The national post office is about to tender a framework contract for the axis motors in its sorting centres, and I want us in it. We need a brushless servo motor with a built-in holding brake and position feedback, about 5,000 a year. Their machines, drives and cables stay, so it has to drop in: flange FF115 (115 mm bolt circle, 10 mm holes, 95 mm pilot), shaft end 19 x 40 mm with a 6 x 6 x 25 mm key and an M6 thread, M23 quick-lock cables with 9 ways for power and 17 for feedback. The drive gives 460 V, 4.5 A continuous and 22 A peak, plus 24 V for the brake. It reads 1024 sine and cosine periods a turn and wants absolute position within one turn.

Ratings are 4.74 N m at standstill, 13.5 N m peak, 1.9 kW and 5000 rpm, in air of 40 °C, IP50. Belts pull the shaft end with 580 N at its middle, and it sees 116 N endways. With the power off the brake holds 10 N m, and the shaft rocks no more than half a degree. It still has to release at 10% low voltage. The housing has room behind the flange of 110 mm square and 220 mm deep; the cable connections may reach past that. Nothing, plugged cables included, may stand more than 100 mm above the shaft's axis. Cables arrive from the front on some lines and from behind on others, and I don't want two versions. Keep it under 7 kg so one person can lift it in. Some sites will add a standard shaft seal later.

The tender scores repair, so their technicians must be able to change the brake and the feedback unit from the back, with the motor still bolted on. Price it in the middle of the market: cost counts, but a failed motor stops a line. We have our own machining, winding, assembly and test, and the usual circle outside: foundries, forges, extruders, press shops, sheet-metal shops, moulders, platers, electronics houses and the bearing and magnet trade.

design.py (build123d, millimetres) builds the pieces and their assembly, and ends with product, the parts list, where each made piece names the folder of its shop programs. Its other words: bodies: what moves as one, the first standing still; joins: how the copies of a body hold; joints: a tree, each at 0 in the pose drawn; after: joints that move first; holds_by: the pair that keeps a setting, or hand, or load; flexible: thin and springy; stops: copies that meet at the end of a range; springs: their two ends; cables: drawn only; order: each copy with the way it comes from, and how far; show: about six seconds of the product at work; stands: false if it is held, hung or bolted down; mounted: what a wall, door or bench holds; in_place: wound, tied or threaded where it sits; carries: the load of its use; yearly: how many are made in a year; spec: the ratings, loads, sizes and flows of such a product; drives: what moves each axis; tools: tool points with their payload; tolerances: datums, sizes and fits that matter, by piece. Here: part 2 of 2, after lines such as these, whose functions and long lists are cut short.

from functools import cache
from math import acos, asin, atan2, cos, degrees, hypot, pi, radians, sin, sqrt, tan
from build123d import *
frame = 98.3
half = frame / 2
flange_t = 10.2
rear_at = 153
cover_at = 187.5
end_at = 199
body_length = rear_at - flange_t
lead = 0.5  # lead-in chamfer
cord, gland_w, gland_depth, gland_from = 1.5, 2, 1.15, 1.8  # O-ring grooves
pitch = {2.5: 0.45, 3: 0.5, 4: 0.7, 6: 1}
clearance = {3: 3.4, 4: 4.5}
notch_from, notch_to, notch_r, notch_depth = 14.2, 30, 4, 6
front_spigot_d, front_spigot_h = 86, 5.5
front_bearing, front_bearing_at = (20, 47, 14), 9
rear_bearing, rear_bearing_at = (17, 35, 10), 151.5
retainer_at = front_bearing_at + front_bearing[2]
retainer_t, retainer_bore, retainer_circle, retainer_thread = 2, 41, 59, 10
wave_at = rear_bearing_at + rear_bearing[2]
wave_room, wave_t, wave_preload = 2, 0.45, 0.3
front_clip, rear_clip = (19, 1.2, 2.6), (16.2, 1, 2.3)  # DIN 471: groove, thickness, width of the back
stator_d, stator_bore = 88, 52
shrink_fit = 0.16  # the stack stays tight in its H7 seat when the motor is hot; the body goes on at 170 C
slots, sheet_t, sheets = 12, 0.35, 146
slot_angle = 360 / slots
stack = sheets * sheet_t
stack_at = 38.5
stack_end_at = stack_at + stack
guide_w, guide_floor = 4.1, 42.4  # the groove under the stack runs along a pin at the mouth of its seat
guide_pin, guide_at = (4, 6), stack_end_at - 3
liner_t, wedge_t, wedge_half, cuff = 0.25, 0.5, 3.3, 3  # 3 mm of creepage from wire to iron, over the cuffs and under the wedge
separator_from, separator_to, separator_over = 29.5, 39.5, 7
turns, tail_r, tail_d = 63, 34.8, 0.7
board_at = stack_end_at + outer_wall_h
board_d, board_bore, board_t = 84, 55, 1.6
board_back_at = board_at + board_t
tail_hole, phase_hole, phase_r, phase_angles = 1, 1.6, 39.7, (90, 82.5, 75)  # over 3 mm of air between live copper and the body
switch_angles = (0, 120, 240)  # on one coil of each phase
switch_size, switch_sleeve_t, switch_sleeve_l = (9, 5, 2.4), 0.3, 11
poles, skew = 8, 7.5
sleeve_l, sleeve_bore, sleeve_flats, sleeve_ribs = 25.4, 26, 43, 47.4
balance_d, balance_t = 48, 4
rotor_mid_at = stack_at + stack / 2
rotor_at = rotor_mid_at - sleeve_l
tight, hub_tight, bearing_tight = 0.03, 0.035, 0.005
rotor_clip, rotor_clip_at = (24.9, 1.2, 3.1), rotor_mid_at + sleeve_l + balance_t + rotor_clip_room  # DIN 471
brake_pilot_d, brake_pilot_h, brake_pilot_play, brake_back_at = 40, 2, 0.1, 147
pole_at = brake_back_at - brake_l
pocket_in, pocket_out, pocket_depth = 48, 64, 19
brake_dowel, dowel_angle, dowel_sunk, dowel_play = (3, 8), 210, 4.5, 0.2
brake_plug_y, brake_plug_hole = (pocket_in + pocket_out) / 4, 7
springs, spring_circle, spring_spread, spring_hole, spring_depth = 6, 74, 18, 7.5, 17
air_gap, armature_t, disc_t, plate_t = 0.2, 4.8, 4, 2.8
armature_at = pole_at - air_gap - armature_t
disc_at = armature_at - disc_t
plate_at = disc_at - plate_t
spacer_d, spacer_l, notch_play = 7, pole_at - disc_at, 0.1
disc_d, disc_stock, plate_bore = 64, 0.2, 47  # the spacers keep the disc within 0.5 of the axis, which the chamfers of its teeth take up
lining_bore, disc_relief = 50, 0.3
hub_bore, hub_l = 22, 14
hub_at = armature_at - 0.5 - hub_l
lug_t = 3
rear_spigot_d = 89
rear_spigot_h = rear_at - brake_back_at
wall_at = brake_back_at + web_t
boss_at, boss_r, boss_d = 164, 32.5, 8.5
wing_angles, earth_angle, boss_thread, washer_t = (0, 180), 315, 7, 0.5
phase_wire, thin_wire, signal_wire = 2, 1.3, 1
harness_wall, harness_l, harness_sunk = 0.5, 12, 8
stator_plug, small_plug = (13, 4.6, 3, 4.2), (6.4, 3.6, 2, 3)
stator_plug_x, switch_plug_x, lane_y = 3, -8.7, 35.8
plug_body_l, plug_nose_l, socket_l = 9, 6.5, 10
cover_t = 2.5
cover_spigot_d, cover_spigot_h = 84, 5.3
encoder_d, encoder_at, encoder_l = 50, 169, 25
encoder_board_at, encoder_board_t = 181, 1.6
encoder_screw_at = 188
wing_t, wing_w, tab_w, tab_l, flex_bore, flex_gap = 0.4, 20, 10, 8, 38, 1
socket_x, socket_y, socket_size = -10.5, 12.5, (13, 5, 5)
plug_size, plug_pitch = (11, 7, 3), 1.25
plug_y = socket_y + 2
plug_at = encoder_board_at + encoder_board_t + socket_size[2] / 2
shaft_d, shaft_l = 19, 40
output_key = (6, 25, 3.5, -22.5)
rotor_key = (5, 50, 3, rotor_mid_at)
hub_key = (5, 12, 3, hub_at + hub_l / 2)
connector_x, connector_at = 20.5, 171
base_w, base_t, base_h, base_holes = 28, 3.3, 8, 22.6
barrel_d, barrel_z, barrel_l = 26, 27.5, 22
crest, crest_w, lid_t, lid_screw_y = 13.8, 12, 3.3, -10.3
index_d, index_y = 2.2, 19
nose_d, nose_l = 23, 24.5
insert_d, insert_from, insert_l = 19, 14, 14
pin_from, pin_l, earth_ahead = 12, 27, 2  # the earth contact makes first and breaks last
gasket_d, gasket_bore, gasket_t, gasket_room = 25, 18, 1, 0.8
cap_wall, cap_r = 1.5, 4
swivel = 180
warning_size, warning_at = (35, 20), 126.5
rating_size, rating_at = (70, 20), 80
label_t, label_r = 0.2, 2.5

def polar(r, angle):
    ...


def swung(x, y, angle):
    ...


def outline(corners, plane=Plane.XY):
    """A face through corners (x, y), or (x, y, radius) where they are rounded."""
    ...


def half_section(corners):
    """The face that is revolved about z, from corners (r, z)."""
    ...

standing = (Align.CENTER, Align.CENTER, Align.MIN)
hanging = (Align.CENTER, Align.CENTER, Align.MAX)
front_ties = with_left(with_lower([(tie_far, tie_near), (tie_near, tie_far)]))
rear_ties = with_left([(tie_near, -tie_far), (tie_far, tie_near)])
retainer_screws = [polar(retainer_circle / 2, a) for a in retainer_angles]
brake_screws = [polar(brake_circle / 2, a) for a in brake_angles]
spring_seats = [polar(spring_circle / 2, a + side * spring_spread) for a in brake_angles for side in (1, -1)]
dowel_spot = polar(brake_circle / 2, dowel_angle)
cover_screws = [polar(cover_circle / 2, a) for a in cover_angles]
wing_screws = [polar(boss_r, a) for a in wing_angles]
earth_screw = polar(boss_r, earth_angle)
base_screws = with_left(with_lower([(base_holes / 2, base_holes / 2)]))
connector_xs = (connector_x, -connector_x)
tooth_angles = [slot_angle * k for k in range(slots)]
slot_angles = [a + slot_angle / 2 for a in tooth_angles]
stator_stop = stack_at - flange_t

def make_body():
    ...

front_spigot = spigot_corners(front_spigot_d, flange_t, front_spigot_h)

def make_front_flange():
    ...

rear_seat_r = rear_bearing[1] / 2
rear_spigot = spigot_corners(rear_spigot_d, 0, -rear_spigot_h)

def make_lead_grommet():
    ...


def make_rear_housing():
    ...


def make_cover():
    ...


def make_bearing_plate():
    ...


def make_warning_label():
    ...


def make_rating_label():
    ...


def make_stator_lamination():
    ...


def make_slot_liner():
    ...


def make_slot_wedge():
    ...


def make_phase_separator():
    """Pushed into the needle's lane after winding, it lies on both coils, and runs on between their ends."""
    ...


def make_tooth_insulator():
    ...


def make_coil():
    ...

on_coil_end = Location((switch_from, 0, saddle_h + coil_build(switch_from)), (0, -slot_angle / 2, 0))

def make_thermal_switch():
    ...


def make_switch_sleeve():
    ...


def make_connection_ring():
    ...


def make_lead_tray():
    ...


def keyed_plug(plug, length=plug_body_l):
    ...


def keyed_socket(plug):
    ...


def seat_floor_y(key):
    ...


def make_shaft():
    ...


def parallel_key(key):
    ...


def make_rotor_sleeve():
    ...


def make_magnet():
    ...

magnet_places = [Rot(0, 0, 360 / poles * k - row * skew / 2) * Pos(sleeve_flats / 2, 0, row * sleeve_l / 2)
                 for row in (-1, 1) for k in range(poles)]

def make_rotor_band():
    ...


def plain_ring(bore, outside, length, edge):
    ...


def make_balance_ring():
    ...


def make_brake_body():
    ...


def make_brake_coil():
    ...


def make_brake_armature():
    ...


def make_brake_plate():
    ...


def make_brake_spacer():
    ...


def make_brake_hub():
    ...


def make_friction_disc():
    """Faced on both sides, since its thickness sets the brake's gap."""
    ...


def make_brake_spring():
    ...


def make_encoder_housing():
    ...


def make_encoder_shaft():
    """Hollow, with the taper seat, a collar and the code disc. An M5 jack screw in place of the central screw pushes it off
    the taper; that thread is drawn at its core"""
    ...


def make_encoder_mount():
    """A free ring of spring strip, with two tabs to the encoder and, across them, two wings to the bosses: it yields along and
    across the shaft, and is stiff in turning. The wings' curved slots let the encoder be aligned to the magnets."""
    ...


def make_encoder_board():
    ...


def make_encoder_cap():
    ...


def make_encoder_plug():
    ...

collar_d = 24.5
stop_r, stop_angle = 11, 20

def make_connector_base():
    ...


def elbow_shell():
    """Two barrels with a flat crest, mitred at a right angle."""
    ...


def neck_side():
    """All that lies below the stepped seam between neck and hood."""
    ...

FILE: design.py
def make_connector_neck():
    with BuildPart() as neck:
        add(elbow_shell())
        add(neck_side(), mode=Mode.INTERSECT)
        revolve(half_section([(collar_d / 2, base_h), (collar_d / 2 + 4, base_h), (collar_d / 2 + 4, base_h + 5)]), Axis.Z, mode=Mode.SUBTRACT)
        # It turns on the base's spigot, half a turn between the ends of its stop groove
        revolve(half_section([(0, base_h), (10.05, base_h), (10.05, base_h + 2.95), (10.9, base_h + 2.95), (10.9, base_h + 4.6),
                              (0, base_h + 4.6)]), Axis.Z, mode=Mode.SUBTRACT)
        revolve(half_section([(9, base_h), (stop_r + 0.2, base_h), (stop_r + 0.2, base_h + 1.7), (9, base_h + 1.7)]).rotate(Axis.Z, -stop_angle / 2),
                Axis.Z, swivel + stop_angle, mode=Mode.SUBTRACT)
        with Locations((0, lid_screw_y, barrel_z + crest - lid_t)):
            Cylinder(1.25, 5.5, align=hanging, mode=Mode.SUBTRACT)
    return neck.part


def make_connector_hood():
    with BuildPart() as hood:
        add(elbow_shell())
        add(neck_side(), mode=Mode.SUBTRACT)
        with Locations((0, lid_screw_y, barrel_z + crest)):
            CounterSinkHole(1.35, 2.8, lid_t, 90)
        with BuildSketch(Plane.XY.offset(barrel_z + crest)):
            Circle(4.8)
            Circle(4.2, mode=Mode.SUBTRACT)
        extrude(amount=-0.3, mode=Mode.SUBTRACT)
        # A dimple shows where the plug's key goes
        with Locations((0, index_y, barrel_z + crest)):
            Hole(index_d / 2, 1.3)
    return hood.part


# Contacts as (across, up) from the barrel's axis
power_contacts = {"A": (-5.3, 0.7), "B": (-2.5, -3.5), "C": (2.5, -3.5), "D": (5.3, 0.7)}
small_contacts = {"E": polar(5.8, 135), "F": polar(5.8, 105), "G": polar(5.8, 75), "H": polar(5.8, 45), "L": (0, 1.5)}
signal_contacts = {**{k + 1: polar(6.2, 190 - k * 360 / 11) for k in range(11)},
                   **{k + 12: polar(3.1, 18 - k * 360 / 5) for k in range(5)}, 17: (0, 0)}
encoder_pins, switch_pins, brake_pins = (2, 1, 3, 11, 4, 5, 12, 6), (14, 13), ("F", "G")


def insert(holes):
    with BuildPart() as body:
        with BuildSketch(Plane.XZ):
            Circle(insert_d / 2)
            for d, places in holes:
                with Locations(list(places.values())):
                    Circle(d / 2, mode=Mode.SUBTRACT)
        extrude(amount=-insert_l)
    return body.part


# Held in the power insert, it grips contact D and presses on the hood's bare bore
@cache
def make_earth_spring():
    a, b = power_contacts["D"]
    r, strip, toward = insert_d / 2, 0.4, degrees(atan2(b, a))
    with BuildPart() as spring:
        with BuildSketch(Plane.XZ.offset(-insert_l / 3)):
            with Locations((a, b)):
                Circle(1 + strip)
                Rectangle(r - hypot(a, b), strip, toward, align=(Align.MIN, Align.CENTER))
                Circle(1, mode=Mode.SUBTRACT)
            SlotArc(Edge.make_circle(r, start_angle=toward - 25, end_angle=toward + 25), strip)
        extrude(amount=-insert_l / 3)
    return spring.part


def make_power_insert():
    with BuildPart() as body:
        add(insert([(2, power_contacts), (1, small_contacts)]))
        add(make_earth_spring(), mode=Mode.SUBTRACT)
    return body.part


def make_feedback_insert():
    return insert([(1, signal_contacts)])


def contact_pin(d, length=pin_l):
    with BuildPart() as pin:
        with BuildSketch(Plane.XZ):
            Circle(d / 2)
        extrude(amount=-length)
        chamfer(pin.edges().sort_by(Axis.Y)[-1], d / 4)
    return pin.part


# A shrunk sleeve binds each connector's leads, and keeps them off the deck's edges
def harness_sleeve(outer_leads, d):
    bundle = outline([(across, -up) for across, up in outer_leads])
    with BuildPart() as sleeve:
        with BuildSketch():
            offset(bundle, d / 2 + harness_wall, mode=Mode.ADD)
            offset(bundle, d / 2, mode=Mode.SUBTRACT)
        extrude(amount=harness_l)
    return sleeve.part


def make_power_lead_sleeve():
    return harness_sleeve([*power_contacts.values(), *map(small_contacts.get, reversed(brake_pins))], phase_wire)


def make_feedback_lead_sleeve():
    return harness_sleeve([signal_contacts[pin] for pin in (11, 1, 2, 3, 4, 5, 6, 13)], thin_wire)


def make_connector_gasket():
    with BuildPart() as gasket:
        Cylinder(gasket_d / 2, gasket_t, align=standing)
        Hole(gasket_bore / 2)
    return gasket.part


def make_dust_cap():
    """Its bore narrows from the nose's size, so that it grips."""
    r, lean = nose_d / 2, nose_l * tan(radians(0.6))
    with BuildPart() as cap:
        revolve(half_section([(r, 0), (r + cap_wall + 0.3, 0), (r + cap_wall + 0.3 - lean, nose_l + cap_wall, cap_r), (0, nose_l + cap_wall),
                              (0, nose_l), (r - lean, nose_l, 0.8)]), Axis.Z)
    return cap.part


# Standard parts

def screw(d, length, head, socket):
    """The head is given by corners (r, z) from the shank to its top."""
    top = head[-1][1]
    with BuildPart() as fastener:
        revolve(half_section([(0, -length), (0.38 * d, -length), (d / 2, 0.12 * d - length), *head, (0, top)]), Axis.Z)
        with BuildSketch(Plane.XY.offset(top)):
            if socket:
                RegularPolygon(socket / 2, 6, major_radius=False)
            else:
                Rectangle(d, 0.25 * d)
                Rectangle(0.25 * d, d)
        extrude(amount=-0.35 * d, mode=Mode.SUBTRACT)
    return fastener.part


def cap_screw(d, length):
    r, socket = {3: (2.75, 2.5), 4: (3.5, 3)}[d]
    return screw(d, length, [(d / 2, 0), (r, 0), (r, 0.9 * d), (0.9 * r, d)], socket)


def button_screw(length):
    return screw(4, length, [(2, 0), (3.8, 0), (3.8, 0.4), (3, 1.7, 2), (1.6, 2.2)], 2.5)


def make_cover_screw():
    return screw(3, 8, [(1.5, 0), (2.8, 0), (2.8, 2, 1.1), (1.6, 2.4)], None)


def make_hood_screw():
    return screw(2.5, 8, [(1.25, -1.55), (2.8, 0)], 1.5)


def dowel_pin(size):
    d, length = size
    with BuildPart() as pin:
        Cylinder(d / 2, length, align=standing)
        chamfer(pin.edges().filter_by(GeomType.CIRCLE), d / 10)
    return pin.part


def make_earth_washer():
    with BuildPart() as washer:
        Cylinder(4.5, washer_t, align=standing)
        Hole(2.15)
    return washer.part


# Greased for life; balls, cage and both shields are drawn with the outer ring
def bearing_rings(size, parting):
    bore, outside, width = size
    return plain_ring(bore, parting, width, lead), plain_ring(parting + 0.1, outside, width, lead)


def circlip(size):
    groove, thick, back = size
    with BuildPart() as clip:
        with BuildSketch():
            with Locations((0, -0.5)):
                Circle(groove / 2 + back - 0.5)
            with Locations((2.4, groove / 2 + 1.5), (-2.4, groove / 2 + 1.5)):
                Circle(1.9)
                Circle(0.85, mode=Mode.SUBTRACT)
            Circle(groove / 2, mode=Mode.SUBTRACT)
            Rectangle(1.4, groove, align=(Align.CENTER, Align.MIN), mode=Mode.SUBTRACT)
        extrude(amount=thick)
    return clip.part


def make_wave_spring():
    """Three waves, pressed down from a free height of 4.3; drawn a little into both seats"""
    rise = (wave_room + wave_preload - wave_t) / 2
    with BuildPart() as spring:
        for start in (0, 180):
            rims = [Edge.make_spline([Vector(*polar(r, a), rise * (1 - cos(radians(3 * a)))) for a in range(start, start + 181, 10)],
                                     [Vector(*polar(1, start + 90)), Vector(*polar(1, start + 270))])
                    for r in (rear_seat_r - 3, rear_seat_r - 0.3)]
            extrude(Face.make_surface_from_curves(*rims), wave_t, dir=(0, 0, 1))
    return spring.part


def o_ring(bore):
    """As it lies stretched in the groove of the spigot for that bore."""
    with BuildPart() as ring:
        Torus(bore / 2 - gland_depth + cord / 2, cord / 2)
    return ring.part


lug_l, lug_sheet = 12, 0.8


def make_earth_lug():
    with BuildPart() as lug:
        with BuildSketch():
            Circle(4)
            Rectangle(lug_l, 3, align=(Align.MIN, Align.CENTER))
            Circle(2.15, mode=Mode.SUBTRACT)
        extrude(amount=lug_sheet)
        with BuildSketch(Plane.YZ.offset(lug_l)):
            with Locations((0, 1.8)):
                Circle(1.7)
        extrude(amount=-5)
    return lug.part


# Places in the product: the shaft points to +y, and the mounting face lies at y = 0

def place(at, x=0, y=0, turn=0):
    return Location((x, -at, half + y), (90, 0, 0)) * Rot(0, 0, turn)


def facing_front(at, x=0, y=0, turn=0):
    return place(at, x, y, turn) * Rot(180, 0, 0)


def on_deck(x, across=0, ahead=0, up=0):
    return Location((x + across, ahead - connector_at, frame + up))


def point(x, y, at):
    return Vector(x, -at, half + y)


if __name__ == "__main__":
    lamination, insulator, coil = make_stator_lamination(), make_tooth_insulator(), make_coil()
    liner, wedge, separator = make_slot_liner(), make_slot_wedge(), make_phase_separator()
    switch, switch_sleeve, small_socket = make_thermal_switch(), make_switch_sleeve(), keyed_socket(small_plug)
    sleeve, magnet, balance_ring = make_rotor_sleeve(), make_magnet(), make_balance_ring()
    spacer, brake_spring = make_brake_spacer(), make_brake_spring()
    base, neck, hood = make_connector_base(), make_connector_neck(), make_connector_hood()
    gasket, dust_cap, hood_screw = make_connector_gasket(), make_dust_cap(), make_hood_screw()
    power_pin, earth_pin, signal_pin = contact_pin(2), contact_pin(2, pin_l + earth_ahead), contact_pin(1)
    front_inner, front_outer = bearing_rings(front_bearing, 28.6)
    rear_inner, rear_outer = bearing_rings(rear_bearing, 22.6)
    housing_screw, base_screw, wing_screw = cap_screw(4, 12), cap_screw(3, 8), cap_screw(3, 6)
    retainer_screw, spacer_screw, cover_screw = button_screw(10), button_screw(20), make_cover_screw()
    gland_mid = gland_from + gland_w / 2
    assembly = Compound(children=[
        place(0) * make_front_flange(),  # Front flange-1
        place(flange_t) * make_body(),  # Body-1
        place(rear_at) * make_rear_housing(),  # Rear housing-1
        place(rear_at) * make_lead_grommet(),  # Lead grommet-1
        place(cover_at) * make_cover(),  # Cover-1
        *[facing_front(notch_depth, x, y) * housing_screw for x, y in front_ties],  # Flange screw
        *[place(rear_at + lug_t, x, y) * housing_screw for x, y in rear_ties],  # Housing screw
        *[place(cover_at + cover_t, x, y) * cover_screw for x, y in cover_screws],  # Cover screw
        place(flange_t + gland_mid) * o_ring(front_spigot_d),  # Flange O-ring-1
        place(rear_at - gland_mid) * o_ring(rear_spigot_d),  # Housing O-ring-1
        place(cover_at - gland_mid) * o_ring(cover_spigot_d),  # Cover O-ring-1
        Plane.YZ.offset(half).location * Pos(-warning_at, half) * make_warning_label(),  # Warning label-1
        Plane.YZ.offset(-half - label_t).location * Pos(-rating_at, half) * make_rating_label(),  # Rating label-1

        *[place(stack_at + k * sheet_t) * lamination for k in range(sheets)],  # Stator lamination
        place(guide_at, y=-guide_floor - 0.2) * Rot(90, 0, 0) * dowel_pin(guide_pin),  # Guide pin-1
        *[place(stack_at - cuff, turn=a) * liner for a in slot_angles],  # Slot liner
        *[place(stack_at - cuff, turn=a) * wedge for a in slot_angles],  # Slot wedge
        *[place(stack_at - separator_over, turn=a) * separator for a in slot_angles],  # Phase separator
        *[facing_front(stack_at, turn=a) * insulator for a in tooth_angles],  # Tooth insulator
        *[place(stack_end_at, turn=a) * insulator for a in tooth_angles],  # Tooth insulator
        *[place(rotor_mid_at, turn=a) * coil for a in tooth_angles],  # Coil
        *[place(stack_end_at, turn=a) * on_coil_end * switch for a in switch_angles],  # Thermal switch
        *[place(stack_end_at, turn=a) * on_coil_end * switch_sleeve for a in switch_angles],  # Switch sleeve
        place(board_at) * make_connection_ring(),  # Connection ring-1
        place(board_back_at) * make_lead_tray(),  # Lead tray-1
        place(wall_at, stator_plug_x, lane_y) * keyed_plug(stator_plug),  # Stator plug-1
        place(wall_at, stator_plug_x, lane_y) * keyed_socket(stator_plug),  # Stator socket-1
        place(wall_at, switch_plug_x, lane_y) * keyed_plug(small_plug),  # Switch plug-1
        place(wall_at, switch_plug_x, lane_y) * small_socket,  # Switch socket-1

        place(0) * make_shaft(),  # Shaft-1
        place(output_key[3], y=seat_floor_y(output_key)) * parallel_key(output_key),  # Output key-1
        place(rotor_key[3], y=seat_floor_y(rotor_key)) * parallel_key(rotor_key),  # Rotor key-1
        place(hub_key[3], y=seat_floor_y(hub_key)) * parallel_key(hub_key),  # Hub key-1
        place(rotor_at) * sleeve,  # Rotor sleeve-1
        facing_front(rotor_mid_at + sleeve_l, turn=180) * sleeve,  # Rotor sleeve-2
        *[place(rotor_mid_at) * spot * magnet for spot in magnet_places],  # Magnet
        place(rotor_mid_at) * make_rotor_band(),  # Rotor band-1
        *[place(at) * balance_ring for at in (rotor_at - balance_t, rotor_mid_at + sleeve_l)],  # Balance ring
        place(rotor_clip_at) * circlip(rotor_clip),  # Rotor circlip-1

        place(front_bearing_at) * front_inner,  # Front bearing inner-1
        place(front_bearing_at) * front_outer,  # Front bearing outer-1
        place(front_bearing_at - front_clip[1]) * circlip(front_clip),  # Front circlip-1
        place(retainer_at) * make_bearing_plate(),  # Bearing plate-1
        *[place(retainer_at + retainer_t, x, y) * retainer_screw for x, y in retainer_screws],  # Bearing plate screw
        place(rear_bearing_at) * rear_inner,  # Rear bearing inner-1
        place(rear_bearing_at) * rear_outer,  # Rear bearing outer-1
        place(wave_at) * circlip(rear_clip),  # Rear circlip-1
        place(wave_at - wave_preload / 2) * make_wave_spring(),  # Wave spring-1

        place(pole_at) * make_brake_body(),  # Brake body-1
        place(pole_at + 0.5) * make_brake_coil(),  # Brake coil-1
        place(wall_at, 0, brake_plug_y) * keyed_plug(small_plug, wall_at - pole_at - pocket_depth),  # Brake plug-1
        place(wall_at, 0, brake_plug_y) * small_socket,  # Brake socket-1
        place(brake_back_at - dowel_sunk, *dowel_spot) * dowel_pin(brake_dowel),  # Brake dowel-1
        *[place(pole_at - air_gap, x, y) * brake_spring for x, y in spring_seats],  # Brake spring
        place(armature_at) * make_brake_armature(),  # Brake armature-1
        place(disc_at) * make_friction_disc(),  # Friction disc-1
        place(plate_at) * make_brake_plate(),  # Brake plate-1
        place(hub_at) * make_brake_hub(),  # Brake hub-1
        *[place(disc_at, x, y) * spacer for x, y in brake_screws],  # Brake spacer
        *[facing_front(plate_at, x, y) * spacer_screw for x, y in brake_screws],  # Spacer screw
        *[place(wall_at, x, y) * housing_screw for x, y in brake_screws],  # Brake screw

        place(encoder_at) * make_encoder_housing(),  # Encoder housing-1
        place(encoder_at) * make_encoder_shaft(),  # Encoder shaft-1
        place(encoder_at) * make_encoder_mount(),  # Encoder mount-1
        place(encoder_board_at) * make_encoder_board(),  # Encoder board-1
        place(encoder_board_at + encoder_board_t) * make_encoder_cap(),  # Encoder cap-1
        place(plug_at, socket_x, plug_y) * make_encoder_plug(),  # Encoder plug-1
        place(encoder_screw_at) * cap_screw(4, 16),  # Encoder screw-1
        *[place(boss_at + wing_t, x, y) * wing_screw for x, y in wing_screws],  # Mount screw
        place(boss_at, *earth_screw, turn=earth_angle + 90) * make_earth_lug(),  # Earth lug-1
        place(boss_at + lug_sheet, *earth_screw) * make_earth_washer(),  # Earth washer-1
        place(boss_at + lug_sheet + washer_t, *earth_screw) * cap_screw(4, 8),  # Earth screw-1

        on_deck(connector_x, up=-harness_sunk) * make_power_lead_sleeve(),  # Power lead sleeve-1
        on_deck(-connector_x, up=-harness_sunk) * make_feedback_lead_sleeve(),  # Feedback lead sleeve-1
        *[on_deck(x) * gasket for x in connector_xs],  # Connector gasket
        *[on_deck(x) * Rot(0, 0, 0 if x > 0 else 180) * base for x in connector_xs],  # Connector base
        *[on_deck(x, a, b, base_t) * base_screw for x in connector_xs for a, b in base_screws],  # Base screw
        *[on_deck(x) * neck for x in connector_xs],  # Connector neck
        *[on_deck(x) * hood for x in connector_xs],  # Connector hood
        *[on_deck(x, 0, lid_screw_y, barrel_z + crest) * hood_screw for x in connector_xs],  # Hood screw
        on_deck(connector_x, 0, insert_from, barrel_z) * make_power_insert(),  # Power insert-1
        on_deck(-connector_x, 0, insert_from, barrel_z) * make_feedback_insert(),  # Feedback insert-1
        on_deck(connector_x, 0, insert_from, barrel_z) * make_earth_spring(),  # Earth spring-1
        *[on_deck(connector_x, a, pin_from, barrel_z + b) * power_pin for a, b in map(power_contacts.get, "ABC")],  # Power contact
        *[on_deck(connector_x, a, pin_from, barrel_z + b) * earth_pin for a, b in [power_contacts["D"]]],  # Earth contact
        *[on_deck(connector_x, a, pin_from, barrel_z + b) * signal_pin for a, b in map(small_contacts.get, brake_pins)],  # Brake contact
        *[on_deck(-connector_x, a, pin_from, barrel_z + b) * signal_pin for a, b in map(signal_contacts.get, encoder_pins + switch_pins)],  # Signal contact
        *[on_deck(x, 0, barrel_l, barrel_z) * Rot(-90, 0, 0) * dust_cap for x in connector_xs],  # Dust cap
    ])


def copies(name, count, first=1):
    return [f"{name}-{k}" for k in range(first, first + count)]


def wire(d, colour, corners, elbow=None):
    """A lead along its corners, which are rounded; the last bend and the end lie in the elbow, if one is named."""
    corners = [point(*corner) for corner in corners]
    through = [["frame", corners[0], (corners[1] - corners[0]).normalized()]]
    for before, corner, after in zip(corners, corners[1:], corners[2:]):
        come, go, last = (corner - before).normalized(), (after - corner).normalized(), elbow and after is corners[-1]
        run = (after - corner).length - 1 if last else max(3.3 * d * tan(radians(come.get_angle(go) / 2)), 1)
        through += [["frame", corner - come * run, come], [elbow if last else "frame", corner + go * run, go]]
    return {"d": d, "finish": f"{colour} plastic", "through": through + [[elbow or "frame", corners[-1], go]]}


def lead_wire(d, colour, start, x, contact, low):
    """A lead along the corners of start, up from height low through the deck at x, and forward into its contact."""
    a, b = contact
    top = half + barrel_z + b
    rise = [(x + a, low, connector_at + b), (x + a, top, connector_at + b), (x + a, top, connector_at - pin_from)]
    return wire(d, colour, start + rise, "power elbow" if x > 0 else "feedback elbow")


def lanes(plug, x):
    _, _, contacts, step = plug
    return [x + (k - (contacts - 1) / 2) * step for k in range(contacts)]


def along_tray(x, y, lane):
    """From the back of the connection ring down into the tray, and on to its plug."""
    return [(x, y, board_back_at + 4), (lane, lane_y, board_back_at + 20), (lane, lane_y, wall_at - plug_body_l)]


def from_socket(lane, y, reach):
    return [(lane, y, wall_at + socket_l), (lane, y, wall_at + socket_l + reach)]


rim_r = board_d / 2 + 1.3
switch_end = (on_coil_end * Pos(switch_sleeve_t + switch_size[0], 0, switch_sleeve_t + switch_size[2] / 2)).position
switch_lead_at = stack_end_at + switch_end.Z


def from_switch(angle, side, to_angle):
    """Out of the switch at angle, and on that side round the insulators' outer walls, short of to_angle."""
    out = [(*swung(r, side * 1.2, angle), switch_lead_at) for r in (switch_end.X, rim_r)]
    return out + [(*polar(rim_r, a), switch_lead_at) for a in range(angle + side * 15, round(to_angle) - side * 9, side * 15)]


def switch_to_plug(angle, side, lane):
    turn = degrees(acos(lane / rim_r))
    return [*from_switch(angle, side, turn), (*polar(rim_r, turn), switch_lead_at), *along_tray(*polar(rim_r, turn), lane)]


phase_lanes, switch_lanes, brake_lanes = lanes(stator_plug, stator_plug_x), lanes(small_plug, switch_plug_x), lanes(small_plug, 0)
phase_colours = ("brown", "black", "blue")
encoder_colours = ("white", "black", "red", "orange", "pink", "green", "blue", "grey")
stator_leads = [wire(phase_wire, colour, [(*polar(phase_r, a), board_back_at), *along_tray(*polar(phase_r, a), lane)])
                for a, lane, colour in zip(phase_angles, phase_lanes, phase_colours)]
switch_chain = [wire(thin_wire, "white", corners) for corners in (
    switch_to_plug(switch_angles[1], -1, switch_lanes[0]),
    *(from_switch(a, 1, a + 120) + from_switch(a + 120, -1, a + 120)[::-1] for a in switch_angles[1:]),
    switch_to_plug(switch_angles[0], 1, switch_lanes[1]))]
phase_leads = [lead_wire(phase_wire, colour, from_socket(lane, lane_y, reach), connector_x, power_contacts[pin], low)
               for lane, pin, colour, reach, low in zip(phase_lanes, "ABC", phase_colours, (9.5, 10.5, 7.5), (24, 35, 28))]
lug_x, lug_y = (s + v for s, v in zip(earth_screw, polar(lug_l, earth_angle + 90)))
earth_lead = lead_wire(phase_wire, "green", [(lug_x, lug_y, boss_at + 1.8), (lug_x + 3, lug_y + 3, boss_at + 1.8), (34, -2, boss_at + 9),
                                             (33, 12, connector_at)],
                       connector_x, power_contacts["D"], 24)
brake_leads = [lead_wire(thin_wire, colour, from_socket(lane, brake_plug_y, reach), connector_x, small_contacts[pin], low)
               for lane, pin, colour, reach, low in zip(brake_lanes, brake_pins, ("white", "black"), (13, 16.5), (37.5, 31))]
switch_leads = [lead_wire(thin_wire, "white", from_socket(lane, lane_y, reach), -connector_x, signal_contacts[pin], low)
                for lane, pin, reach, low in zip(switch_lanes, switch_pins, (5, 10), (29, 33))]
encoder_leads = [lead_wire(signal_wire, colour, [(socket_x + (k - 3.5) * plug_pitch, y, plug_at) for y in (plug_y + plug_size[1] / 2, 26.5)],
                           -connector_x, signal_contacts[pin], low)
                 for k, (pin, colour, low) in enumerate(zip(encoder_pins, encoder_colours, (29, 33, 38, 28, 38, 32, 29, 29)))]

laminations, coils, magnets = copies("Stator lamination", sheets), copies("Coil", slots), copies("Magnet", 2 * poles)
liners, wedges, insulators = copies("Slot liner", slots), copies("Slot wedge", slots), copies("Tooth insulator", 2 * slots)
separators, switches, switch_sleeves = copies("Phase separator", slots), copies("Thermal switch", 3), copies("Switch sleeve", 3)
power_pins, signal_pins = [*copies("Power contact", 3), "Earth contact-1", *copies("Brake contact", 2)], copies("Signal contact", 10)
locked_screws = {"Shaft-1": ["Encoder screw-1"],
                 "Front flange-1": copies("Bearing plate screw", 3),
                 "Body-1": copies("Flange screw", 8) + copies("Housing screw", 4),
                 "Brake body-1": copies("Spacer screw", 3) + copies("Brake screw", 3),
                 "Rear housing-1": copies("Mount screw", 2) + copies("Base screw", 8) + copies("Cover screw", 4)}
encoder = "optical single-turn absolute encoder, 1024 sine and cosine periods, 7 to 12 V, with taper hollow shaft, M5 jack thread and spring mount"
receptacle = "M23 rotatable angled receptacle 630 V 30 A, flange and neck with friction swivel"
power_insert = "M23 connector insert, 9 positions, 630 V, with earth spring"
magnet_coil = "potted magnet coil 24 V 16.5 W, 1020 turns of 0.335 wire in layers, with keyed plug of 2 contacts"
shrink_sleeve = "heat-shrink cable sleeve, polyolefin, 135 C"
paint = "#17181b paint"
front, rear, above = [0, 1, 0], [0, -1, 0], [0, 0, 1]


def put(names, way, travel):
    return {"put": [names] if isinstance(names, str) else names, "from": way, "travel": travel}


product = {
    "name": "Brushless servo motor with holding brake and encoder, 1.9 kW",
    "yearly": 5000,
    "pieces": {
        # The finished motor is painted as a whole, with connectors and screw heads; each piece lists that coat
        "Front flange": {"folder": "front_flange", "material": "aluminium A380", "finish": paint},
        "Body": {"folder": "body", "material": "aluminium 6063-T6", "finish": paint},
        "Rear housing": {"folder": "rear_housing", "material": "aluminium A380", "finish": paint},
        "Cover": {"folder": "cover", "material": "aluminium A380", "finish": paint},
        "Bearing plate": {"folder": "bearing_plate", "material": "structural steel S355", "finish": "zinc steel"},
        "Warning label": {"folder": "warning_label", "material": "PET", "finish": "white plastic"},
        "Rating label": {"folder": "rating_label", "material": "PET", "finish": "white plastic"},
        # Fully annealed strip, insulated on both sides
        "Stator lamination": {"folder": "stator_lamination", "material": "electrical steel M270-35A", "finish": "steel"},
        "Slot liner": {"folder": "slot_liner", "material": "PPSU", "finish": "#efe8d0 plastic"},
        "Slot wedge": {"folder": "slot_wedge", "material": "PPSU", "finish": "#efe8d0 plastic"},
        "Phase separator": {"folder": "phase_separator", "material": "PPSU", "finish": "#efe8d0 plastic"},
        "Lead tray": {"folder": "lead_tray", "material": "PPS-GF40", "finish": "#e6e0cc plastic"},
        "Tooth insulator": {"folder": "tooth_insulator", "material": "PPS-GF40", "finish": "#e6e0cc plastic"},
        "Connection ring": {"folder": "connection_ring", "material": "FR4", "finish": "green plastic"},
        "Shaft": {"folder": "shaft", "material": "steel C45", "finish": "steel"},
        # Sintered soft magnetic iron
        "Rotor sleeve": {"folder": "rotor_sleeve", "material": "sintered steel", "finish": "steel"},
        "Balance ring": {"folder": "balance_ring", "material": "brass C360", "finish": "brass"},
        "Brake body": {"folder": "brake_body", "material": "mild steel S235", "finish": "zinc steel"},
        "Brake armature": {"folder": "brake_armature", "material": "mild steel S235", "finish": "blackened steel"},
        "Brake plate": {"folder": "brake_plate", "material": "mild steel S235", "finish": "blackened steel"},
        "Brake spacer": {"folder": "brake_spacer", "material": "stainless steel 303", "finish": "stainless steel"},
        "Brake spring": {"folder": "brake_spring", "material": "spring steel", "finish": "steel"},
        "Brake hub": {"folder": "brake_hub", "material": "steel C45", "finish": "steel"},
        # Phenolic friction compound with a friction value of 0.3 to 0.45 on ground steel
        "Friction disc": {"folder": "friction_disc", "material": "bakelite", "finish": "#5a4632 plastic"},
        "Connector gasket": {"folder": "connector_gasket", "material": "rubber NBR", "finish": "black rubber"},
        "Lead grommet": {"folder": "lead_grommet", "material": "silicone", "finish": "black rubber"},
        "Dust cap": {"folder": "dust_cap", "material": "TPE", "finish": "#e0241e plastic"},

        "Coil": {"bought": f"enamelled copper winding wire 0.67, grade 2, class H, {turns} turns", "material": "copper", "finish": "copper", "grams": 29},
        "Thermal switch": {"bought": "bimetal thermal switch 155 C, normally closed, 250 V 2.5 A, sealed, with double-insulated leads",
                           "finish": "blue plastic", "grams": 0.6},
        "Switch sleeve": {"bought": "insulating cap, three layers of polyimide, reinforced insulation for 600 V, tested at 4 kV",
                          "finish": "#c8862a plastic", "grams": 0.1},
        "Stator plug": {"bought": "keyed crimp plug, 3 contacts, 4.2 pitch, 600 V 20 A", "finish": "white plastic", "grams": 1.6},
        "Stator socket": {"bought": "keyed crimp socket, 3 contacts, 4.2 pitch, 600 V 20 A", "finish": "white plastic", "grams": 1.5},
        "Switch plug": {"bought": "keyed crimp plug, 2 contacts, 3 pitch, 600 V 5 A", "finish": "blue plastic", "grams": 0.5},
        "Switch socket": {"bought": "keyed crimp socket, 2 contacts, 3 pitch, 600 V 5 A", "finish": "blue plastic", "grams": 0.5},
        "Magnet": {"bought": "crowned NdFeB magnet N45UH 15.5 x 25.2 x 3.6", "finish": "nickel", "grams": 8.4},
        "Rotor band": {"bought": "resin-impregnated glass banding tape", "finish": "#d8cf9a plastic", "grams": 9},
        "Brake coil": {"bought": magnet_coil, "material": "copper", "finish": "copper", "grams": 155},
        "Brake plug": {"bought": magnet_coil, "finish": "black plastic", "grams": 0.5},
        "Brake socket": {"bought": "keyed crimp socket, 2 contacts, 3 pitch, 600 V 5 A", "finish": "black plastic", "grams": 0.5},
        "Encoder housing": {"bought": encoder, "finish": "aluminium", "grams": 60},
        "Encoder shaft": {"bought": encoder, "finish": "stainless steel", "grams": 25},
        "Encoder mount": {"bought": encoder, "finish": "stainless steel", "grams": 5},
        "Encoder board": {"bought": encoder, "finish": "green plastic", "grams": 8},
        "Encoder cap": {"bought": encoder, "finish": "black plastic", "grams": 4},
        "Encoder plug": {"bought": "keyed crimp plug, 8 contacts, 1.25 pitch", "finish": "white plastic", "grams": 0.5},
        "Earth lug": {"bought": "ring terminal M4 for 1.5 mm2, DIN 46234", "material": "copper", "finish": "tin", "grams": 0.7},
        "Power lead sleeve": {"bought": shrink_sleeve, "finish": "black plastic", "grams": 0.3},
        "Feedback lead sleeve": {"bought": shrink_sleeve, "finish": "black plastic", "grams": 0.3},
        "Connector base": {"bought": receptacle, "material": "zinc", "finish": paint, "grams": 22},
        "Connector neck": {"bought": receptacle, "material": "zinc", "finish": paint, "grams": 36,
                           "threads": [{"male": False, "d": 2.5, "pitch": pitch[2.5], "from": [0, lid_screw_y, barrel_z + crest - lid_t],
                                        "to": [0, lid_screw_y, barrel_z + crest - lid_t - 5.5]}]},
        # The hood is sold with its receptacle, and closes it after wiring; the M23 x 1 quick-lock thread is left plain
        "Connector hood": {"bought": "M23 angled receptacle hood with quick-lock nose", "material": "zinc", "finish": paint, "grams": 55},
        "Power insert": {"bought": power_insert, "finish": "black plastic", "grams": 5},
        "Earth spring": {"bought": power_insert, "material": "phosphor bronze", "finish": "tin", "grams": 0.3, "flexible": True},
        "Feedback insert": {"bought": "M23 connector insert, 17 positions, 125 V", "finish": "black plastic", "grams": 5},
        "Power contact": {"bought": "crimp pin contact 2 mm, 30 A", "material": "brass", "finish": "gold", "grams": 0.7},
        "Earth contact": {"bought": "leading crimp pin contact 2 mm for earth, 30 A", "material": "brass", "finish": "gold", "grams": 0.8},
        "Brake contact": {"bought": "crimp pin contact 1 mm for 0.5 mm2, 7 A", "material": "brass", "finish": "gold", "grams": 0.2},
        "Signal contact": {"bought": "crimp pin contact 1 mm for 0.14 mm2, 7 A", "material": "brass", "finish": "gold", "grams": 0.2},
        "Front bearing inner": {"bought": "BEARING 6204"},
        "Front bearing outer": {"bought": "BEARING 6204"},
        "Rear bearing inner": {"bought": "BEARING 6003"},
        "Rear bearing outer": {"bought": "BEARING 6003"},
        "Front circlip": {"bought": "circlip DIN 471 20 x 1.2", "material": "spring steel", "finish": "blackened steel", "grams": 1.3, "flexible": True},
        "Rotor circlip": {"bought": "circlip DIN 471 26 x 1.2", "material": "spring steel", "finish": "blackened steel", "grams": 2, "flexible": True},
        "Rear circlip": {"bought": "circlip DIN 471 17 x 1", "material": "spring steel", "finish": "blackened steel", "grams": 0.8, "flexible": True},
        "Wave spring": {"bought": "wave spring washer 34.4 x 29 x 0.45 for a 35 mm bearing, 90 N at work", "material": "spring steel",
                        "finish": "blackened steel", "grams": 1, "flexible": True},
        "Output key": {"bought": "parallel key DIN 6885 A 6 x 6 x 25", "material": "steel C45", "finish": "steel", "grams": 6.7},
        "Rotor key": {"bought": "parallel key DIN 6885 A 5 x 5 x 50", "material": "steel C45", "finish": "steel", "grams": 9.6},
        "Hub key": {"bought": "parallel key DIN 6885 A 5 x 5 x 12", "material": "steel C45", "finish": "steel", "grams": 2.1},
        "Flange O-ring": {"bought": "ORING 83x1.5"},
        "Housing O-ring": {"bought": "ORING 86x1.5"},
        "Cover O-ring": {"bought": "ORING 81x1.5"},
        "Flange screw": {"bought": "ISO4762 M4x12", "finish": paint},
        "Housing screw": {"bought": "ISO4762 M4x12", "finish": paint},
        "Cover screw": {"bought": "ISO7045 M3x8", "finish": paint},
        "Base screw": {"bought": "ISO4762 M3x8", "finish": paint},
        "Hood screw": {"bought": "ISO10642 M2.5x8", "finish": paint},
        "Bearing plate screw": {"bought": "ISO7380 M4x10"},
        "Spacer screw": {"bought": "ISO7380 M4x20"},
        "Brake screw": {"bought": "ISO4762 M4x12"},
        "Encoder screw": {"bought": "ISO4762 M4x16"},
        "Mount screw": {"bought": "ISO4762 M3x6"},
        "Earth screw": {"bought": "ISO4762 M4x8"},
        "Earth washer": {"bought": "DIN137 M4"},
        "Guide pin": {"bought": "ISO2338 4x6"},
        "Brake dowel": {"bought": "ISO2338 3x8"},
    },
    "bodies": {
        "frame": ["Front flange-1"],
        # The friction disc also floats along its splines within the brake's gap
        "rotor": ["Shaft-1", "Output key-1", "Rotor key-1", "Hub key-1", *copies("Rotor sleeve", 2), *magnets, "Rotor band-1",
                  *copies("Balance ring", 2), "Front bearing inner-1", "Rear bearing inner-1", "Front circlip-1", "Rear circlip-1",
                  "Rotor circlip-1", "Brake hub-1", "Friction disc-1", "Encoder shaft-1", "Encoder screw-1"],
        "armature": ["Brake armature-1"],
        "power elbow": ["Connector neck-1", "Connector hood-1", "Hood screw-1", "Power insert-1", "Earth spring-1", *power_pins, "Dust cap-1"],
        "feedback elbow": ["Connector neck-2", "Connector hood-2", "Hood screw-2", "Feedback insert-1", *signal_pins, "Dust cap-2"],
    },

    "joins": [
        # The stack is laser-welded along its six grooves, and the hot body is shrunk over it
        *[[a, b, "weld"] for a, b in zip(laminations[1:], laminations)],
        *[[sheet, "Body-1", "press"] for sheet in laminations],
        ["Guide pin-1", "Body-1", "press"],
        # The impregnating varnish bonds the winding
        *[[liner, laminations[0], "glue"] for liner in liners],
        *[[wedge, liner, "glue"] for wedge, liner in zip(wedges, liners)],
        *[[end, laminations[0 if k < slots else -1], "glue"] for k, end in enumerate(insulators)],
        *[[coil, end, "glue"] for coil, end in zip(2 * coils, insulators)],
        *[["Connection ring-1", coil, "solder"] for coil in coils],
        *[[separator, coil, "glue"] for separator, coil in zip(separators, coils)],
        *[[switch, sleeve, "glue"] for switch, sleeve in zip(switches, switch_sleeves)],
        *[[sleeve, coils[tooth_angles.index(a)], "glue"] for sleeve, a in zip(switch_sleeves, switch_angles)],
        *[["Lead tray-1", part, "glue"] for part in ("Connection ring-1", "Stator plug-1", "Switch plug-1")],
        # Sleeves and hub go on warm
        *[[part, "Shaft-1", "press"] for part in ("Output key-1", "Rotor key-1", "Hub key-1", *copies("Rotor sleeve", 2),
                                                  "Brake hub-1", "Front bearing inner-1", "Rear bearing inner-1")],
        *[[f"Balance ring-{k}", f"Rotor sleeve-{k}", "glue"] for k in (1, 2)],
        *[[magnet, f"Rotor sleeve-{k // poles + 1}", "glue"] for k, magnet in enumerate(magnets)],
        *[["Rotor band-1", magnet, "glue"] for magnet in magnets],
        ["Brake coil-1", "Brake body-1", "glue"],
        ["Brake dowel-1", "Brake body-1", "press"],
        ["Lead grommet-1", "Rear housing-1", "press"],
        # Plugs, inserts and contacts latch with small barbs of their own
        *[[f"{part} socket-1", f"{part} plug-1", "press"] for part in ("Stator", "Switch", "Brake")],
        ["Encoder plug-1", "Encoder board-1", "press"],
        ["Power insert-1", "Connector hood-1", "press"],
        ["Feedback insert-1", "Connector hood-2", "press"],
        *[[pin, "Power insert-1", "press"] for pin in power_pins],
        *[[pin, "Feedback insert-1", "press"] for pin in signal_pins],
        *[[f"Dust cap-{k}", f"Connector hood-{k}", "press"] for k in (1, 2)],
        ["Warning label-1", "Body-1", "glue"],
        ["Rating label-1", "Body-1", "glue"],
        # Removable thread locker holds the screws against shaking
        *[[name, tapped, "glue"] for tapped, names in locked_screws.items() for name in names],
    ],
    "joints": [
        {"name": "brake", "type": "slide", "on": "frame", "moves": "armature", "at": point(0, 0, armature_at), "axis": rear, "range": [0, air_gap]},
        {"name": "shaft", "type": "hinge", "on": "frame", "moves": "rotor", "at": point(0, 0, front_bearing_at), "axis": front, "after": {"brake": air_gap}},
        {"name": "power swivel", "type": "hinge", "on": "frame", "moves": "power elbow", "at": point(connector_x, half + base_h, connector_at),
         "axis": above, "range": [-swivel, 0], "holds_by": ["Connector base-1", "Connector neck-1"]},
        {"name": "feedback swivel", "type": "hinge", "on": "frame", "moves": "feedback elbow", "at": point(-connector_x, half + base_h, connector_at),
         "axis": above, "range": [0, swivel], "holds_by": ["Connector base-2", "Connector neck-2"]},
    ],
    "stops": [
        {"joint": "brake", "at": 0, "between": ["Brake armature-1", "Friction disc-1"]},
        {"joint": "brake", "at": air_gap, "between": ["Brake armature-1", "Brake body-1"]},
        *[{"joint": "power swivel", "at": at, "between": ["Connector neck-1", "Connector base-1"]} for at in (-swivel, 0)],
        *[{"joint": "feedback swivel", "at": at, "between": ["Connector neck-2", "Connector base-2"]} for at in (0, swivel)],
    ],
    # Six springs of 17.4 N/mm, pressed in by 6.5 mm, give 680 N: 11.7 N m on two faces at 28.6 mm with the least friction value of 0.3.
    # The coil frees the disc from 21.6 V, also at 120 C and at the widest gap.
    "springs": [{"copy": name, "from": ["frame", point(x, y, pole_at + spring_depth)], "to": ["armature", point(x, y, pole_at - air_gap)]}
                for name, (x, y) in zip(copies("Brake spring", springs), spring_seats)],
    "drives": [
        # With the magnets at 100 C, 252 turns a phase give 4.8 N m at 4.5 A rms and 14.1 N m at 22 A peak; 1.9 kW at 5000 rpm takes 360 V
        {"joint": "shaft", "by": ["Coil-1", "Magnet-1"], "rated": 4.74, "peak": 13.5, "speed": 30000, "brake": True},
    ],
    "tools": [{"on": "Shaft-1", "at": point(0, 0, -shaft_l / 2), "payload_kg": 59}],
    "carries": [{"on": ["Shaft-1"], "newtons": 580}],
    # All rails come from the servo drive in its cabinet, whose stop circuit slows the shaft, drops the brake and removes torque.
    # The fuses and the current limit are the drive's: the motor is never on the mains itself.
    # 460 V three-phase, 4.5 A rms, 22 A peak: contacts A, B, C, three leads of 1 mm2, stator socket and plug, tray, connection ring, twelve coils in star
    # In the phase order A, B, C the shaft turns clockwise as seen from its end, to IEC 60034-8
    # Earth: leading contact D, its spring to the hood, and a lead of 1 mm2 to the lug on the rear housing
    # 24 V DC, 0.68 A, from the drive's brake output with its suppressor: contacts F, G, two leads, brake socket and plug, brake coil
    # 9 V DC, 0.08 A, from the drive's feedback port: contacts 11, 12, encoder plug; sine and cosine on 1 to 4, data on 5, 6
    # The drive's over-temperature input, 24 V at most: contacts 13, 14, switch socket and plug, three thermal switches in series, each in its sleeve
    "cables": [*phase_leads, *stator_leads, earth_lead, *brake_leads, *switch_leads, *switch_chain, *encoder_leads],
    # The stator is varnished once wired, the rotor magnetised and then balanced by drilling its rings, and the encoder
    # turned to the magnets before its wings are tightened; these steps put no piece
    "order": [
        *[{"group": f"sleeved switch {k + 1}", "steps": [{"put": [sleeve]}, put(switch, (place(0, turn=a) * on_coil_end).x_axis.direction, 12)]}
          for k, (switch, sleeve, a) in enumerate(zip(switches, switch_sleeves, switch_angles))],
        {"group": "stator", "steps": [
            {"put": laminations[:1]},
            *[put(sheet, rear, 5) for sheet in laminations[1:]],
            put(liners, rear, 60),
            put(insulators[:slots], front, 10),
            put(insulators[slots:], rear, 10),
            {"put": coils, "in_place": "wound"},
            put(separators, rear, 75),
            put(wedges, rear, 75),
            *[put(f"@sleeved switch {k}", rear, 15) for k in (1, 2, 3)],
            put("Connection ring-1", rear, 10),
            put("Lead tray-1", rear, 10),
            put(["Stator plug-1", "Switch plug-1"], above, 10)]},
        {"group": "wound body", "steps": [{"put": ["Body-1"]}, put("Guide pin-1", [0, 0, -1], 10), put("@stator", rear, 135)]},
        {"group": "rotor", "steps": [
            {"put": ["Shaft-1"]},
            put("Balance ring-1", rear, 150),
            put("Rotor key-1", above, 20),
            put("Rotor sleeve-1", rear, 145),
            put("Rotor sleeve-2", rear, 120),
            put("Balance ring-2", rear, 95),
            put("Rotor circlip-1", rear, 90),
            *[put(name, (place(0) * spot).x_axis.direction, 10) for name, spot in zip(magnets, magnet_places)],
            {"put": ["Rotor band-1"], "in_place": "wound"},
            put("Hub key-1", above, 20),
            put("Brake hub-1", rear, 80),
            put("Bearing plate-1", front, 70),
            put(["Front bearing inner-1", "Front bearing outer-1"], front, 70),
            put("Front circlip-1", front, 55),
            put(["Rear bearing inner-1", "Rear bearing outer-1"], rear, 35),
            put("Rear circlip-1", rear, 25)]},
        {"group": "brake", "steps": [
            {"put": ["Brake body-1"]},
            put("Brake dowel-1", rear, 10),
            put(["Brake coil-1", "Brake plug-1"], front, 40),
            put(copies("Brake spring", springs), front, 25),
            put("Brake armature-1", front, 15),
            put(copies("Brake spacer", 3), front, 15),
            put("Friction disc-1", front, 15),
            put("Brake plate-1", front, 15),
            put(copies("Spacer screw", 3), front, 25)]},
        {"group": "rear end", "steps": [{"put": ["Rear housing-1"]}, put("Housing O-ring-1", front, 15), put("Wave spring-1", front, 25),
                                        put("@brake", front, 20), put(copies("Brake screw", 3), rear, 55)]},
        {"group": "closing cover", "steps": [{"put": ["Cover-1"]}, put("Cover O-ring-1", front, 10)]},
        {"group": "power hood", "steps": [{"put": ["Power insert-1", "Earth spring-1"]}, put(power_pins, rear, 30), put("Connector hood-1", rear, 40)]},
        {"group": "feedback hood", "steps": [{"put": ["Feedback insert-1"]}, put(signal_pins, rear, 30), put("Connector hood-2", rear, 40)]},
        {"put": ["Front flange-1"]},
        put("Flange O-ring-1", rear, 20),
        put("@rotor", rear, 70),
        put(copies("Bearing plate screw", 3), rear, 20),
        put("@wound body", rear, 175),
        put(copies("Flange screw", 8), front, 25),
        # The rear end goes on, and comes off for service, over the rear bearing; 24 V frees the disc to find the hub's teeth
        put("@rear end", rear, 80),
        put(copies("Housing screw", 4), rear, 50),
        put("Lead grommet-1", rear, 45),
        put(["Power lead sleeve-1", "Feedback lead sleeve-1"], above, 15),
        put(copies("Connector gasket", 2), above, 10),
        put(["Connector base-1", "Connector neck-1"], above, 10),
        put(["Connector base-2", "Connector neck-2"], above, 10),
        put(copies("Base screw", 8), above, 50),
        put("@power hood", front, 30),
        put("@feedback hood", front, 30),
        put(copies("Hood screw", 2), above, 15),
        put(["Stator socket-1", "Switch socket-1", "Brake socket-1"], rear, 40),
        put("Earth lug-1", rear, 30),
        put("Earth washer-1", rear, 30),
        put("Earth screw-1", rear, 40),
        put(["Encoder housing-1", "Encoder shaft-1", "Encoder mount-1", "Encoder board-1", "Encoder cap-1"], rear, 30),
        put("Encoder screw-1", rear, 30),
        put(copies("Mount screw", 2), rear, 40),
        put("Encoder plug-1", above, 8),
        put("@closing cover", rear, 15),
        put(copies("Cover screw", 4), rear, 20),
        put("Output key-1", above, 10),
        put("Warning label-1", [1, 0, 0], 5),
        put("Rating label-1", [-1, 0, 0], 5),
        put(copies("Dust cap", 2), front, 30),
    ],
    "show": [
        {"move": {"power swivel": -swivel, "feedback swivel": swivel}, "seconds": 1},
        {"move": {"brake": air_gap}, "seconds": 0.3},
        {"move": {"shaft": 1080}, "seconds": 2},
        {"move": {"shaft": 900}, "seconds": 0.6},
        {"move": {"shaft": 720}, "seconds": 0.6},
        {"move": {"brake": 0}, "seconds": 0.3},
        {"move": {"power swivel": 0, "feedback swivel": 0}, "seconds": 1},
    ],
    "tolerances": {
        # Stator seat and both registers
        "Stator lamination": {"features": [{"at": [*polar((stator_d + shrink_fit) / 2, slot_angle / 2), sheet_t / 2], "size": [-0.035, 0.06]}]},
        "Body": {"features": [{"at": [d / 2, 0, z], "size": "H7"} for d, z in (
            (front_spigot_d, stator_stop / 2), (stator_d, stator_stop + stack / 2), (rear_spigot_d, body_length - rear_spigot_h))]},
        "Front flange": {"features": [{"at": [front_spigot[0][0], 0, flange_t + gland_from / 2], "size": "js6"}]},
        "Rear housing": {"features": [{"at": [rear_spigot[0][0], 0, -gland_from / 2], "size": "js6"}]},
        # Press seats of both bearings, the rotor sleeves and the brake hub
        "Shaft": {"features": [{"at": [0, -d / 2, z], "size": "js5"} for d, z in (
            (front_bearing[0] + bearing_tight, front_bearing_at + front_bearing[2] / 2), (sleeve_bore + tight, rotor_mid_at),
            (hub_bore + hub_tight, hub_at + hub_l / 2), (rear_bearing[0] + bearing_tight, rear_bearing_at + rear_bearing[2] / 2))]},
        # These three lengths set the brake's gap
        **{name: {"datums": [[r, 0, 0]], "features": [{"at": [r, 0, length], "place": within}]} for name, r, length, within in (
            ("Friction disc", (disc_d + lining_bore) / 4, disc_t, 0.02), ("Brake armature", (disc_d + lining_bore) / 4, armature_t, 0.01),
            ("Brake spacer", (spacer_d + clearance[4]) / 4, spacer_l, 0.01))},
    },
    "stands": False,
    "mounted": ["Front flange-1"],
    "spec": {"size": [frame, end_at + shaft_l, 140], "grams": 6000, "volts": 460, "watts": 1900, "ip": 50,
             "mates": [["Front flange-1", "PCD 115"], ["Shaft-1", "M6"]],
             "loads": [{"on": "Shaft-1", "newtons": 580, "way": [0, 0, -1], "at": point(0, 0, -shaft_l / 2)},
                       {"on": "Shaft-1", "newtons": 116, "way": rear, "at": point(0, 0, -shaft_l)},
                       {"joint": "shaft", "newton_metres": 13.5}]},
}
